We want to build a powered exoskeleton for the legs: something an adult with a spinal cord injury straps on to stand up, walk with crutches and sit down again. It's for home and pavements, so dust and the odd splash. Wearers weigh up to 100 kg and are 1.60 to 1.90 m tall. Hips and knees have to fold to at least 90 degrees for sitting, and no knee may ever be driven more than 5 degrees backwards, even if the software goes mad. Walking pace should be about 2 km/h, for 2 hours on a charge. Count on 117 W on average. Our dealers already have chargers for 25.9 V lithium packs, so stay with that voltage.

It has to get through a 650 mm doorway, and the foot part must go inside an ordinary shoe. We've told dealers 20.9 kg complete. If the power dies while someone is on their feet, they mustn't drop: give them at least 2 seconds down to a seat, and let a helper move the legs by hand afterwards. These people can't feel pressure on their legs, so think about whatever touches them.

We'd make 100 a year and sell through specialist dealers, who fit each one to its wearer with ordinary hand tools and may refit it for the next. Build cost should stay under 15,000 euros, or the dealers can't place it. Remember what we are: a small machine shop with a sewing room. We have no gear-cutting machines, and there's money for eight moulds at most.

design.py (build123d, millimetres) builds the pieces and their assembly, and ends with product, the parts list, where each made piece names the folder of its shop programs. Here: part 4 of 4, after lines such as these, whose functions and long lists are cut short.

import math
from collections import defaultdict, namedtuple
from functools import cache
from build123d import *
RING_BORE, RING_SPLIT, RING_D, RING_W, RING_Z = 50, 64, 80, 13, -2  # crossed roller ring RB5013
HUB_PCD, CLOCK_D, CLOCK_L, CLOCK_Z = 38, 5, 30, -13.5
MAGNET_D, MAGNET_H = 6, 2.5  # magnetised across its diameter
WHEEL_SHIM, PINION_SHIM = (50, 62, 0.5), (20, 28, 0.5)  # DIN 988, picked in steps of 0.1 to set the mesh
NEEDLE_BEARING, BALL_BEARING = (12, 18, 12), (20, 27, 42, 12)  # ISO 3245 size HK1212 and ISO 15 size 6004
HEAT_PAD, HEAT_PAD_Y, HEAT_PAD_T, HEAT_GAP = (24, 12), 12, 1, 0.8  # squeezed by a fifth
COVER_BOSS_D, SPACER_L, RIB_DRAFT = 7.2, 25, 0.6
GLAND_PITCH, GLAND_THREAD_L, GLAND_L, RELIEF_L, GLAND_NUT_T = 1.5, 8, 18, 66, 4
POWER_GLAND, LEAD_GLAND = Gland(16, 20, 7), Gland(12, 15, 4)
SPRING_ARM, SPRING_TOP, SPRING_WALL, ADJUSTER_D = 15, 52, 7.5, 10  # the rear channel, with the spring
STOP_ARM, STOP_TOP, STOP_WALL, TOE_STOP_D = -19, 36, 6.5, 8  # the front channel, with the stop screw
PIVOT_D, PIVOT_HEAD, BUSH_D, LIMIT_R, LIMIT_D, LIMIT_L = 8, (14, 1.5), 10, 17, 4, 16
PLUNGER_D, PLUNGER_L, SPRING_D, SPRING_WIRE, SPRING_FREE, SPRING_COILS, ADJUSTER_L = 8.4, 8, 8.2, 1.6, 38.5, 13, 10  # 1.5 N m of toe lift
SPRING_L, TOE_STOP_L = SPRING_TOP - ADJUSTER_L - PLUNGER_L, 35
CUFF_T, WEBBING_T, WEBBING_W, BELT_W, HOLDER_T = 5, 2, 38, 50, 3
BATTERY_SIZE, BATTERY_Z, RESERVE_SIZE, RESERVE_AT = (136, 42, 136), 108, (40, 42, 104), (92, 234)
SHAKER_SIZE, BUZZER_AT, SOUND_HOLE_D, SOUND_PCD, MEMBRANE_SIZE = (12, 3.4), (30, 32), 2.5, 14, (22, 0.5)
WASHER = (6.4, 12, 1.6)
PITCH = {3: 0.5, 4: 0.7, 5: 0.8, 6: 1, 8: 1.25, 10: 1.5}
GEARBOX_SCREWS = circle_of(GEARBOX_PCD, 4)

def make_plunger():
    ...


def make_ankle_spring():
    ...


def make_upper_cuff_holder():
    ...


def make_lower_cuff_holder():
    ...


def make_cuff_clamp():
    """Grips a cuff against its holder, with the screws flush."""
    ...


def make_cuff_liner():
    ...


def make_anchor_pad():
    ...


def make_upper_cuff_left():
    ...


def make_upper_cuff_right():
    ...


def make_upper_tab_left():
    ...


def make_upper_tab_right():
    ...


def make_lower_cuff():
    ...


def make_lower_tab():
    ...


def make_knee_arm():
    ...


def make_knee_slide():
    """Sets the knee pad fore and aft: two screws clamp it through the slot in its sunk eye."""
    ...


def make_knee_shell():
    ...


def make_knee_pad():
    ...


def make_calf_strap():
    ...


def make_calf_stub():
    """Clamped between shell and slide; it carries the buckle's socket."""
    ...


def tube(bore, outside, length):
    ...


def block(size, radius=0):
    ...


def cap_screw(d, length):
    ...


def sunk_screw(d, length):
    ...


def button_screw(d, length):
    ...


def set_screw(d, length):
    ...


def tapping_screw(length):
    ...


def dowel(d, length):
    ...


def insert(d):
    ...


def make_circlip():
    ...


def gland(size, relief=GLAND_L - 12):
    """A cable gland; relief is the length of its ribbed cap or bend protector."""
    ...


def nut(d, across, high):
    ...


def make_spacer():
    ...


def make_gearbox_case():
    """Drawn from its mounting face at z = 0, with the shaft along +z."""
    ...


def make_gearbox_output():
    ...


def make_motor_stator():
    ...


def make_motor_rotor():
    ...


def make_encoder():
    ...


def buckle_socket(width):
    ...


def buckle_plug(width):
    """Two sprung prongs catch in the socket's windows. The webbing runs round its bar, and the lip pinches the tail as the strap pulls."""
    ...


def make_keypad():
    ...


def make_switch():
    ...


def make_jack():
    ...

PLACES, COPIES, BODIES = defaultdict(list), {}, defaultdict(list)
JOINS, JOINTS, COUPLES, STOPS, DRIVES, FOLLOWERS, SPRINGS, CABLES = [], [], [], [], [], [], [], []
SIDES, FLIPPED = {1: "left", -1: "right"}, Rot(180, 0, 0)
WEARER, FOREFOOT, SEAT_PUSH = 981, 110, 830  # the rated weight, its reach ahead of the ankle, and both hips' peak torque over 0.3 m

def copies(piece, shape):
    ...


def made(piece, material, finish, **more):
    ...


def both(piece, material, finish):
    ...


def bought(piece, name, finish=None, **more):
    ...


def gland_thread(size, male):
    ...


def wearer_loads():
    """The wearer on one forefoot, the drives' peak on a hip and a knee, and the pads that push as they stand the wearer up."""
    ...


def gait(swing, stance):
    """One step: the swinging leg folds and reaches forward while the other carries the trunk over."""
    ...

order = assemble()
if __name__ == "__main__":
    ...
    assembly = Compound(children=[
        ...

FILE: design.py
        *copies("Plunger", make_plunger()),  # Plunger
        *copies("Ankle spring", make_ankle_spring()),  # Ankle spring
        *copies("Upper cuff holder", make_upper_cuff_holder()),  # Upper cuff holder
        *copies("Lower cuff holder", make_lower_cuff_holder()),  # Lower cuff holder
        *copies("Cuff clamp", make_cuff_clamp()),  # Cuff clamp
        *copies("Cuff liner", make_cuff_liner()),  # Cuff liner
        *copies("Anchor pad", make_anchor_pad()),  # Anchor pad
        *copies("Upper cuff left", make_upper_cuff_left()),  # Upper cuff left
        *copies("Upper cuff right", make_upper_cuff_right()),  # Upper cuff right
        *copies("Upper tab left", make_upper_tab_left()),  # Upper tab left
        *copies("Upper tab right", make_upper_tab_right()),  # Upper tab right
        *copies("Lower cuff", make_lower_cuff()),  # Lower cuff
        *copies("Lower tab", make_lower_tab()),  # Lower tab
        *copies("Knee arm", make_knee_arm()),  # Knee arm
        *copies("Knee slide", make_knee_slide()),  # Knee slide
        *copies("Knee shell", make_knee_shell()),  # Knee shell
        *copies("Knee pad", make_knee_pad()),  # Knee pad
        *copies("Calf strap", make_calf_strap()),  # Calf strap
        *copies("Calf stub", make_calf_stub()),  # Calf stub
        *copies("Motor stator", make_motor_stator()),  # Motor stator
        *copies("Motor rotor", make_motor_rotor()),  # Motor rotor
        *copies("Motor encoder", make_encoder()),  # Motor encoder
        *copies("Gearbox", make_gearbox_case()),  # Gearbox
        *copies("Gearbox output", make_gearbox_output()),  # Gearbox output
        *copies("Circlip", make_circlip()),  # Circlip
        *copies("Output bearing outer ring", tube(RING_SPLIT + 0.1, RING_D, RING_W)),  # Output bearing outer ring
        *copies("Output bearing inner ring", tube(RING_BORE, RING_SPLIT, RING_W)),  # Output bearing inner ring
        *copies("Needle bearing", tube(*NEEDLE_BEARING)),  # Needle bearing
        *copies("Ball bearing outer ring", tube(BALL_BEARING[1] + 0.1, *BALL_BEARING[2:])),  # Ball bearing outer ring
        *copies("Ball bearing inner ring", tube(*BALL_BEARING[:2], BALL_BEARING[3])),  # Ball bearing inner ring
        *copies("Wheel shim", tube(*WHEEL_SHIM)),  # Wheel shim
        *copies("Pinion shim", tube(*PINION_SHIM)),  # Pinion shim
        *copies("Magnet", tube(0, MAGNET_D, MAGNET_H)),  # Magnet
        *copies("Heat pad", block((*HEAT_PAD, HEAT_PAD_T), 3)),  # Heat pad
        *copies("Main battery", block((BATTERY_SIZE[0], BATTERY_SIZE[2], BATTERY_SIZE[1]), 6)),  # Main battery
        *copies("Reserve battery", block((RESERVE_SIZE[0], RESERVE_SIZE[2], RESERVE_SIZE[1]), 4)),  # Reserve battery
        *copies("Main switch", make_switch()),  # Main switch
        *copies("Charging socket", make_jack()),  # Charging socket
        *copies("Vibrator", tube(0, *SHAKER_SIZE)),  # Vibrator
        *copies("Sound membrane", tube(0, *MEMBRANE_SIZE)),  # Sound membrane
        *copies("Bypass keypad", make_keypad()),  # Bypass keypad
        *copies("Hip cable gland", gland(POWER_GLAND, RELIEF_L)),  # Hip cable gland
        *copies("Cable gland", gland(POWER_GLAND)),  # Cable gland
        *copies("Lead gland", gland(LEAD_GLAND)),  # Lead gland
        *copies("Gland nut", nut(*POWER_GLAND[:2], GLAND_NUT_T)),  # Gland nut
        *copies("Lead nut", nut(*LEAD_GLAND[:2], GLAND_NUT_T)),  # Lead nut
        *copies("Socket nut", nut(8, 13, 4)),  # Socket nut
        *copies("Cover spacer", make_spacer()),  # Cover spacer
        *copies("Cuff buckle", buckle_socket(WEBBING_W)),  # Cuff buckle
        *copies("Cuff plug", buckle_plug(WEBBING_W)),  # Cuff plug
        *copies("Belt buckle", buckle_socket(BELT_W)),  # Belt buckle
        *copies("Belt plug", buckle_plug(BELT_W)),  # Belt plug
        *copies("Small insert", insert(3)),  # Small insert
        *copies("Large insert", insert(4)),  # Large insert
        *copies("Washer", tube(*WASHER)),  # Washer
        *copies("Sensor screw", tapping_screw(9.5)),  # Sensor screw
        *copies("Housing dowel", dowel(CLOCK_D, 14)),  # Housing dowel
        *copies("Clocking pin", dowel(CLOCK_D, CLOCK_L)),  # Clocking pin
        *copies("Limit pin", dowel(LIMIT_D, LIMIT_L)),  # Limit pin
        *copies("Gearbox screw", sunk_screw(4, 16)),  # Gearbox screw
        *copies("Flange screw", cap_screw(4, 16)),  # Flange screw
        *copies("Retainer screw", sunk_screw(3, 12)),  # Retainer screw
        *copies("Wheel screw", sunk_screw(6, 20)),  # Wheel screw
        *copies("Housing screw", sunk_screw(4, 16)),  # Housing screw
        *copies("Lid screw", cap_screw(3, 8)),  # Lid screw
        *copies("Guide screw", cap_screw(4, 16)),  # Guide screw
        *copies("Board screw", cap_screw(3, 6)),  # Board screw
        *copies("Length screw", button_screw(6, 20)),  # Length screw
        *copies("Gib screw", set_screw(6, 6)),  # Gib screw
        *copies("Hub screw", sunk_screw(6, 20)),  # Hub screw
        *copies("Cover screw", sunk_screw(3, 30)),  # Cover screw
        *copies("Ankle screw", button_screw(5, 8)),  # Ankle screw
        *copies("Spring adjuster", set_screw(ADJUSTER_D, ADJUSTER_L)),  # Spring adjuster
        *copies("Toe stop", set_screw(TOE_STOP_D, TOE_STOP_L)),  # Toe stop
        *copies("Sole screw", sunk_screw(4, 10)),  # Sole screw
        *copies("Cuff screw", sunk_screw(4, 20)),  # Cuff screw
        *copies("Arm screw", sunk_screw(4, 16)),  # Arm screw
        *copies("Shell screw", button_screw(4, 10)),  # Shell screw
        *copies("Slide screw", button_screw(6, 8)),  # Slide screw
        *copies("Band screw", button_screw(6, 16)),  # Band screw
        *copies("Upright screw", button_screw(6, 25)),  # Upright screw
        *copies("Riser screw", button_screw(4, 12)),  # Riser screw
        *copies("Anchor screw", sunk_screw(4, 10)),  # Anchor screw
        *copies("Riser clamp screw", button_screw(6, 12)),  # Riser clamp screw
        *copies("Back screw", sunk_screw(5, 10)),  # Back screw
        *copies("Pack screw", cap_screw(4, 10)),  # Pack screw
        *copies("Pack bolt", sunk_screw(4, 16)),  # Pack bolt
        *copies("Stay screw", sunk_screw(4, 10)),  # Stay screw
    ])

    ANODISED, SATIN = "#17181b anodised aluminium", "#202226 plastic"
    CLOTH, WEBBING, TAIL = "#34363c fabric", "#2b2d32 fabric", "#46474d fabric"
    # The joint's peak asks 39 N m of the gearbox, which only the high-torque kind of this size gives
    GEARMOTOR = "DC gearmotor: 40 mm brushed motor 24 V 150 W with encoder, 42 mm planetary gearbox 66:1 for 45 N m peak, splined shaft"
    CROSSED_ROLLER, BLACK, BRIGHT = "crossed roller bearing RB5013 UU, 50 x 80 x 13", "blackened steel", "stainless steel"
    BUCKLE = "adjustable side-release buckle for {} mm webbing, plug and socket"
    SPACER_THREADS = [{"male": True, "d": 3, "pitch": PITCH[3], "from": [0, 0, SPACER_L], "to": [0, 0, SPACER_L + 6]},
                      {"male": False, "d": 3, "pitch": PITCH[3], "from": [0, 0, 0], "to": [0, 0, 9]}]
    GEARBOX_THREADS = [{"male": False, "d": 4, "pitch": PITCH[4], "from": [x, y, 0], "to": [x, y, -11]} for x, y in GEARBOX_SCREWS]
    product = {
        "name": "ReWalk Personal 6.0 powered lower-limb exoskeleton",
        "yearly": 100,
        "pieces": {
            **made("Pelvic band", "aluminium 7075-T6", ANODISED),
            **both("Side plate", "aluminium 6061-T6", ANODISED),
            **made("Upright", "aluminium 6061-T6", ANODISED),
            **made("Riser", "aluminium 6061-T6", ANODISED),
            **made("Strap anchor", "aluminium 5052-H32", ANODISED),
            **made("Back plate", "aluminium 6061-T6", ANODISED),
            **made("Pack front", "PC-ABS V0", SATIN),
            **made("Pack rear", "PC-ABS V0", SATIN),
            **made("Switch panel", "PA12", SATIN),
            **made("Blank panel", "PA12", SATIN),
            **made("Main board", "FR4", "green plastic"),
            **made("Battery pad", "foam", "dark grey foam"),
            **made("Reserve pad", "foam", "dark grey foam"),
            **made("Back pad", "foam", "#4a4d53 fabric"),
            **made("Side pad", "foam", "#4a4d53 fabric"),
            **made("Seat pad", "foam", WEBBING),
            **made("Cushion", "foam", WEBBING),
            **made("Corner cushion", "foam", WEBBING),
            **made("Band liner", "foam", WEBBING),
            **made("Chest strap", "fabric", WEBBING),
            **made("Chest stub", "fabric", WEBBING),
            **made("Chest stub left", "fabric", WEBBING),
            **made("Chest pad", "foam", CLOTH),
            **made("Waist strap", "fabric", WEBBING),
            **made("Waist stub", "fabric", WEBBING),
            **made("Waist pad", "foam", CLOTH),
            **made("Chassis", "aluminium 7075-T6", ANODISED),
            **made("Bearing retainer", "aluminium 7075-T6", ANODISED),
            **made("Hub", "aluminium 7075-T6", ANODISED),
            **made("Bevel wheel", "case-hardening steel 16MnCr5", "steel"),
            **made("Bevel pinion", "case-hardening steel 16MnCr5", "steel"),
            **made("Pinion housing", "aluminium 7075-T6", "aluminium"),
            **made("Motor flange", "aluminium 7075-T6", "aluminium"),
            **made("Gear lid", "PA12", "light grey plastic"),
            **made("Sensor board", "FR4", "green plastic"),
            **made("Driver board", "FR4", "green plastic"),
            **made("Guide", "aluminium 6061-T6", ANODISED),
            **both("Thigh bar", "aluminium 6061-T6", ANODISED),
            **both("Shank bar", "aluminium 7075-T6", ANODISED),
            **both("Thigh cover", "PC-ABS", SATIN),
            **both("Shank cover", "PC-ABS", SATIN),
            **made("Thigh backing", "ABS", SATIN),
            **made("Shank backing", "ABS", SATIN),
            **made("Thigh window", "acrylic", "#c4c8ce plastic"),
            **made("Shank window", "acrylic", "#c4c8ce plastic"),
            **both("Stirrup", "stainless steel 420", BRIGHT),
            **both("Footplate", "PA12", "#f0f0ee plastic"),
            **made("Ankle pin", "stainless steel 303", BRIGHT),
            **made("Ankle bush", "phosphor bronze", "bronze"),
            **made("Plunger", "stainless steel 420", BRIGHT),
            **made("Ankle spring", "spring steel", "steel"),
            **made("Upper cuff holder", "aluminium 5052-H32", ANODISED),
            **made("Lower cuff holder", "aluminium 5052-H32", ANODISED),
            **made("Cuff clamp", "aluminium 5052-H32", ANODISED),
            **made("Cuff liner", "foam", CLOTH),
            **made("Anchor pad", "foam", CLOTH),
            **both("Upper cuff", "fabric", "#45444c fabric"),
            **both("Upper tab", "fabric", TAIL),
            **made("Lower cuff", "fabric", CLOTH),
            **made("Lower tab", "fabric", TAIL),
            **made("Knee arm", "aluminium 5052-H32", ANODISED),
            **made("Knee slide", "aluminium 5052-H32", ANODISED),
            **made("Knee shell", "aluminium 5052-H32", ANODISED),
            **made("Knee pad", "foam", CLOTH),
            **made("Calf strap", "fabric", WEBBING),
            **made("Calf stub", "fabric", WEBBING),
            **bought("Motor stator", GEARMOTOR, BLACK, grams=340),
            **bought("Motor rotor", GEARMOTOR, "copper", grams=140),
            **bought("Motor encoder", GEARMOTOR, "black plastic", grams=15),
            **bought("Gearbox", GEARMOTOR, BRIGHT, grams=270, threads=GEARBOX_THREADS),
            **bought("Gearbox output", GEARMOTOR, "steel", grams=190),
            **bought("Circlip", "circlip DIN 471 20x1.2", BLACK, material="spring steel", grams=1.3),
            **bought("Output bearing outer ring", CROSSED_ROLLER, "steel", grams=160),
            **bought("Output bearing inner ring", CROSSED_ROLLER, "steel", grams=110),
            **bought("Needle bearing", "drawn cup needle roller bearing HK1212, 12 x 18 x 12", "steel", grams=9),
            **bought("Ball bearing outer ring", "BEARING 6004"),
            **bought("Ball bearing inner ring", "BEARING 6004"),
            **bought("Wheel shim", "shim ring DIN 988 50x62x0.5", "steel", material="spring steel", grams=4),
            **bought("Pinion shim", "shim ring DIN 988 20x28x0.5", "steel", material="spring steel", grams=1),
            **bought("Magnet", "MAGNET 6x2.5"),
            **bought("Heat pad", "thermal gap pad 24 x 12 x 1", "blue rubber", material="silicone", grams=1),
            **bought("Main battery", "lithium-ion battery 25.9 V 10 Ah, 30 A and 60 A for 10 s, with protection board and thermistor", "blue plastic", grams=1450),
            **bought("Reserve battery", "lithium-polymer battery 25.9 V 2 Ah 30 A, with protection board and thermistor", "blue plastic", grams=330),
            **bought("Main switch", "SWITCH rocker"),
            **bought("Charging socket", "JACK 5.5x2.1"),
            **bought("Vibrator", "coin vibration motor 3 V 0.25 W", BRIGHT, grams=2),
            **bought("Sound membrane", "self-adhesive acoustic membrane 22 x 0.5, splashproof", "black plastic", grams=0.2),
            **bought("Bypass keypad", "sealed membrane keypad, 3 keys, 3.3 V", SATIN, grams=4),
            **bought("Hip cable gland", "split cable gland M16x1.5 with bend protector", "black plastic", grams=12, threads=gland_thread(POWER_GLAND, True)),
            **bought("Cable gland", "split cable gland M16x1.5 for 7 mm", "black plastic", grams=6, threads=gland_thread(POWER_GLAND, True)),
            **bought("Lead gland", "cable gland M12x1.5 for 4 mm", "black plastic", grams=4, threads=gland_thread(LEAD_GLAND, True)),
            **bought("Gland nut", "lock nut M16x1.5 for cable glands", "black plastic", material="PA6", grams=1, threads=gland_thread(POWER_GLAND, False)),
            **bought("Lead nut", "lock nut M12x1.5 for cable glands", "black plastic", material="PA6", grams=1, threads=gland_thread(LEAD_GLAND, False)),
            **bought("Socket nut", "ISO4035 M8x1"),
            **bought("Cover spacer", "hexagon spacer M3 x 25, male-female", "brass", material="brass", grams=5, threads=SPACER_THREADS),
            **bought("Cuff buckle", BUCKLE.format(WEBBING_W), "#1a1b1e plastic", material="acetal (POM)", grams=11),
            **bought("Cuff plug", BUCKLE.format(WEBBING_W), "#1a1b1e plastic", material="acetal (POM)", grams=9),
            **bought("Belt buckle", BUCKLE.format(BELT_W), "#1a1b1e plastic", material="acetal (POM)", grams=16),
            **bought("Belt plug", BUCKLE.format(BELT_W), "#1a1b1e plastic", material="acetal (POM)", grams=12),
            **bought("Small insert", "INSERT M3x6"),
            **bought("Large insert", "INSERT M4x8"),
            **bought("Washer", "ISO7089 M6", BLACK),
            **bought("Sensor screw", "TAPPING 2.9x9.5"),
            **bought("Housing dowel", "ISO2338 5x14"),
            **bought("Clocking pin", "ISO2338 5x30"),
            **bought("Limit pin", "hardened dowel pin ISO 8734 4x16", "steel", material="bearing steel 100Cr6", grams=1.6),
            **bought("Gearbox screw", "ISO10642 M4x16"),
            **bought("Flange screw", "ISO4762 M4x16"),
            **bought("Retainer screw", "ISO10642 M3x12", BLACK),
            **bought("Wheel screw", "ISO10642 M6x20"),
            **bought("Housing screw", "ISO10642 M4x16", BLACK),
            **bought("Lid screw", "ISO4762 M3x8"),
            **bought("Guide screw", "ISO4762 M4x16"),
            **bought("Board screw", "ISO4762 M3x6"),
            **bought("Length screw", "ISO7380 M6x20", BLACK),
            **bought("Gib screw", "ISO4026 M6x6", BLACK),
            **bought("Hub screw", "ISO10642 M6x20", BLACK),
            **bought("Cover screw", "ISO10642 M3x30", BLACK),
            **bought("Ankle screw", "ISO7380 M5x8", BRIGHT),
            **bought("Spring adjuster", "ISO4026 M10x10", BLACK),
            **bought("Toe stop", "ISO4026 M8x35", BRIGHT),
            **bought("Sole screw", "ISO10642 M4x10", BRIGHT),
            **bought("Cuff screw", "ISO10642 M4x20", BLACK),
            **bought("Arm screw", "ISO10642 M4x16", BLACK),
            **bought("Shell screw", "ISO7380 M4x10", BLACK),
            **bought("Slide screw", "ISO7380 M6x8", BLACK),
            **bought("Band screw", "ISO7380 M6x16", BLACK),
            **bought("Upright screw", "ISO7380 M6x25", BLACK),
            **bought("Riser screw", "ISO7380 M4x12", BRIGHT),
            **bought("Anchor screw", "ISO10642 M4x10", BRIGHT),
            **bought("Riser clamp screw", "ISO7380 M6x12", BLACK),
            **bought("Back screw", "ISO10642 M5x10"),
            **bought("Pack screw", "ISO4762 M4x10", BLACK),
            **bought("Pack bolt", "ISO10642 M4x16"),
            **bought("Stay screw", "ISO10642 M4x10"),
        },
        "bodies": dict(BODIES), "joins": JOINS, "joints": JOINTS, "couples": COUPLES, "stops": STOPS, "drives": DRIVES,
        "followers": FOLLOWERS, "springs": SPRINGS,
        # Rails: 25.9 V from the main battery (40 A fuse) or, by a changeover relay, from the reserve (30 A fuse); behind the precharged
        # drive relay to each hip driver (hip cable) and on to its knee driver (knee cable). Main board and drivers each make 3.3 V, 1 A.
        # Motors: 6 A rated, 23 A peak, each on the H-bridge of its unit's driver (red and black leads). The bridge steps the voltage down,
        # so a leg at its peak torque and 45 degrees a second draws 23 A through its 30 A plugs, and both legs 46 A from the battery.
        # They have no holding brake, so that a helper can move the joints. A driver without power shorts its own motor's winding,
        # and the rated wearer then takes about 3 s to sink to a seat; one that only loses the bus holds its joint and obeys its bypass keys.
        # Motor encoder, angle sensor and bypass keypad: inputs of the same driver (thin leads).
        # CAN bus: the thin lead to each hip driver, then three cores in the knee cable; a knee driver's second plugs stay free.
        # The main switch feeds the relay's coil, so it cuts all four drives; tilt sensor, radio and buzzer are on the main board.
        "cables": CABLES,
        # Every screw in metal gets a medium threadlocker; gears and needle bearings are greased.
        "order": order,
        "balances": True,  # it walks, but the wearer keeps the balance, with crutches
        "carries": [{"on": ["Footplate left-1", "Footplate right-1"], "newtons": WEARER}],
        "spec": {"grams": 20900, "volts": 25.9, "watts": 117, "run_hours": 2, "loads": wearer_loads()},
        "show": [*gait("right", "left"), *gait("left", "right"), *gait("right", "left"),
                 {"move": {f"{name} {joint}": angle for name in SIDES.values() for joint, angle in (("hip", 84), ("knee", 84), ("ankle", 0))}, "seconds": 1.4},
                 {"move": {f"{name} {joint}": 0 for name in SIDES.values() for joint in ("hip", "knee", "ankle")}, "seconds": 1.4}],
    }
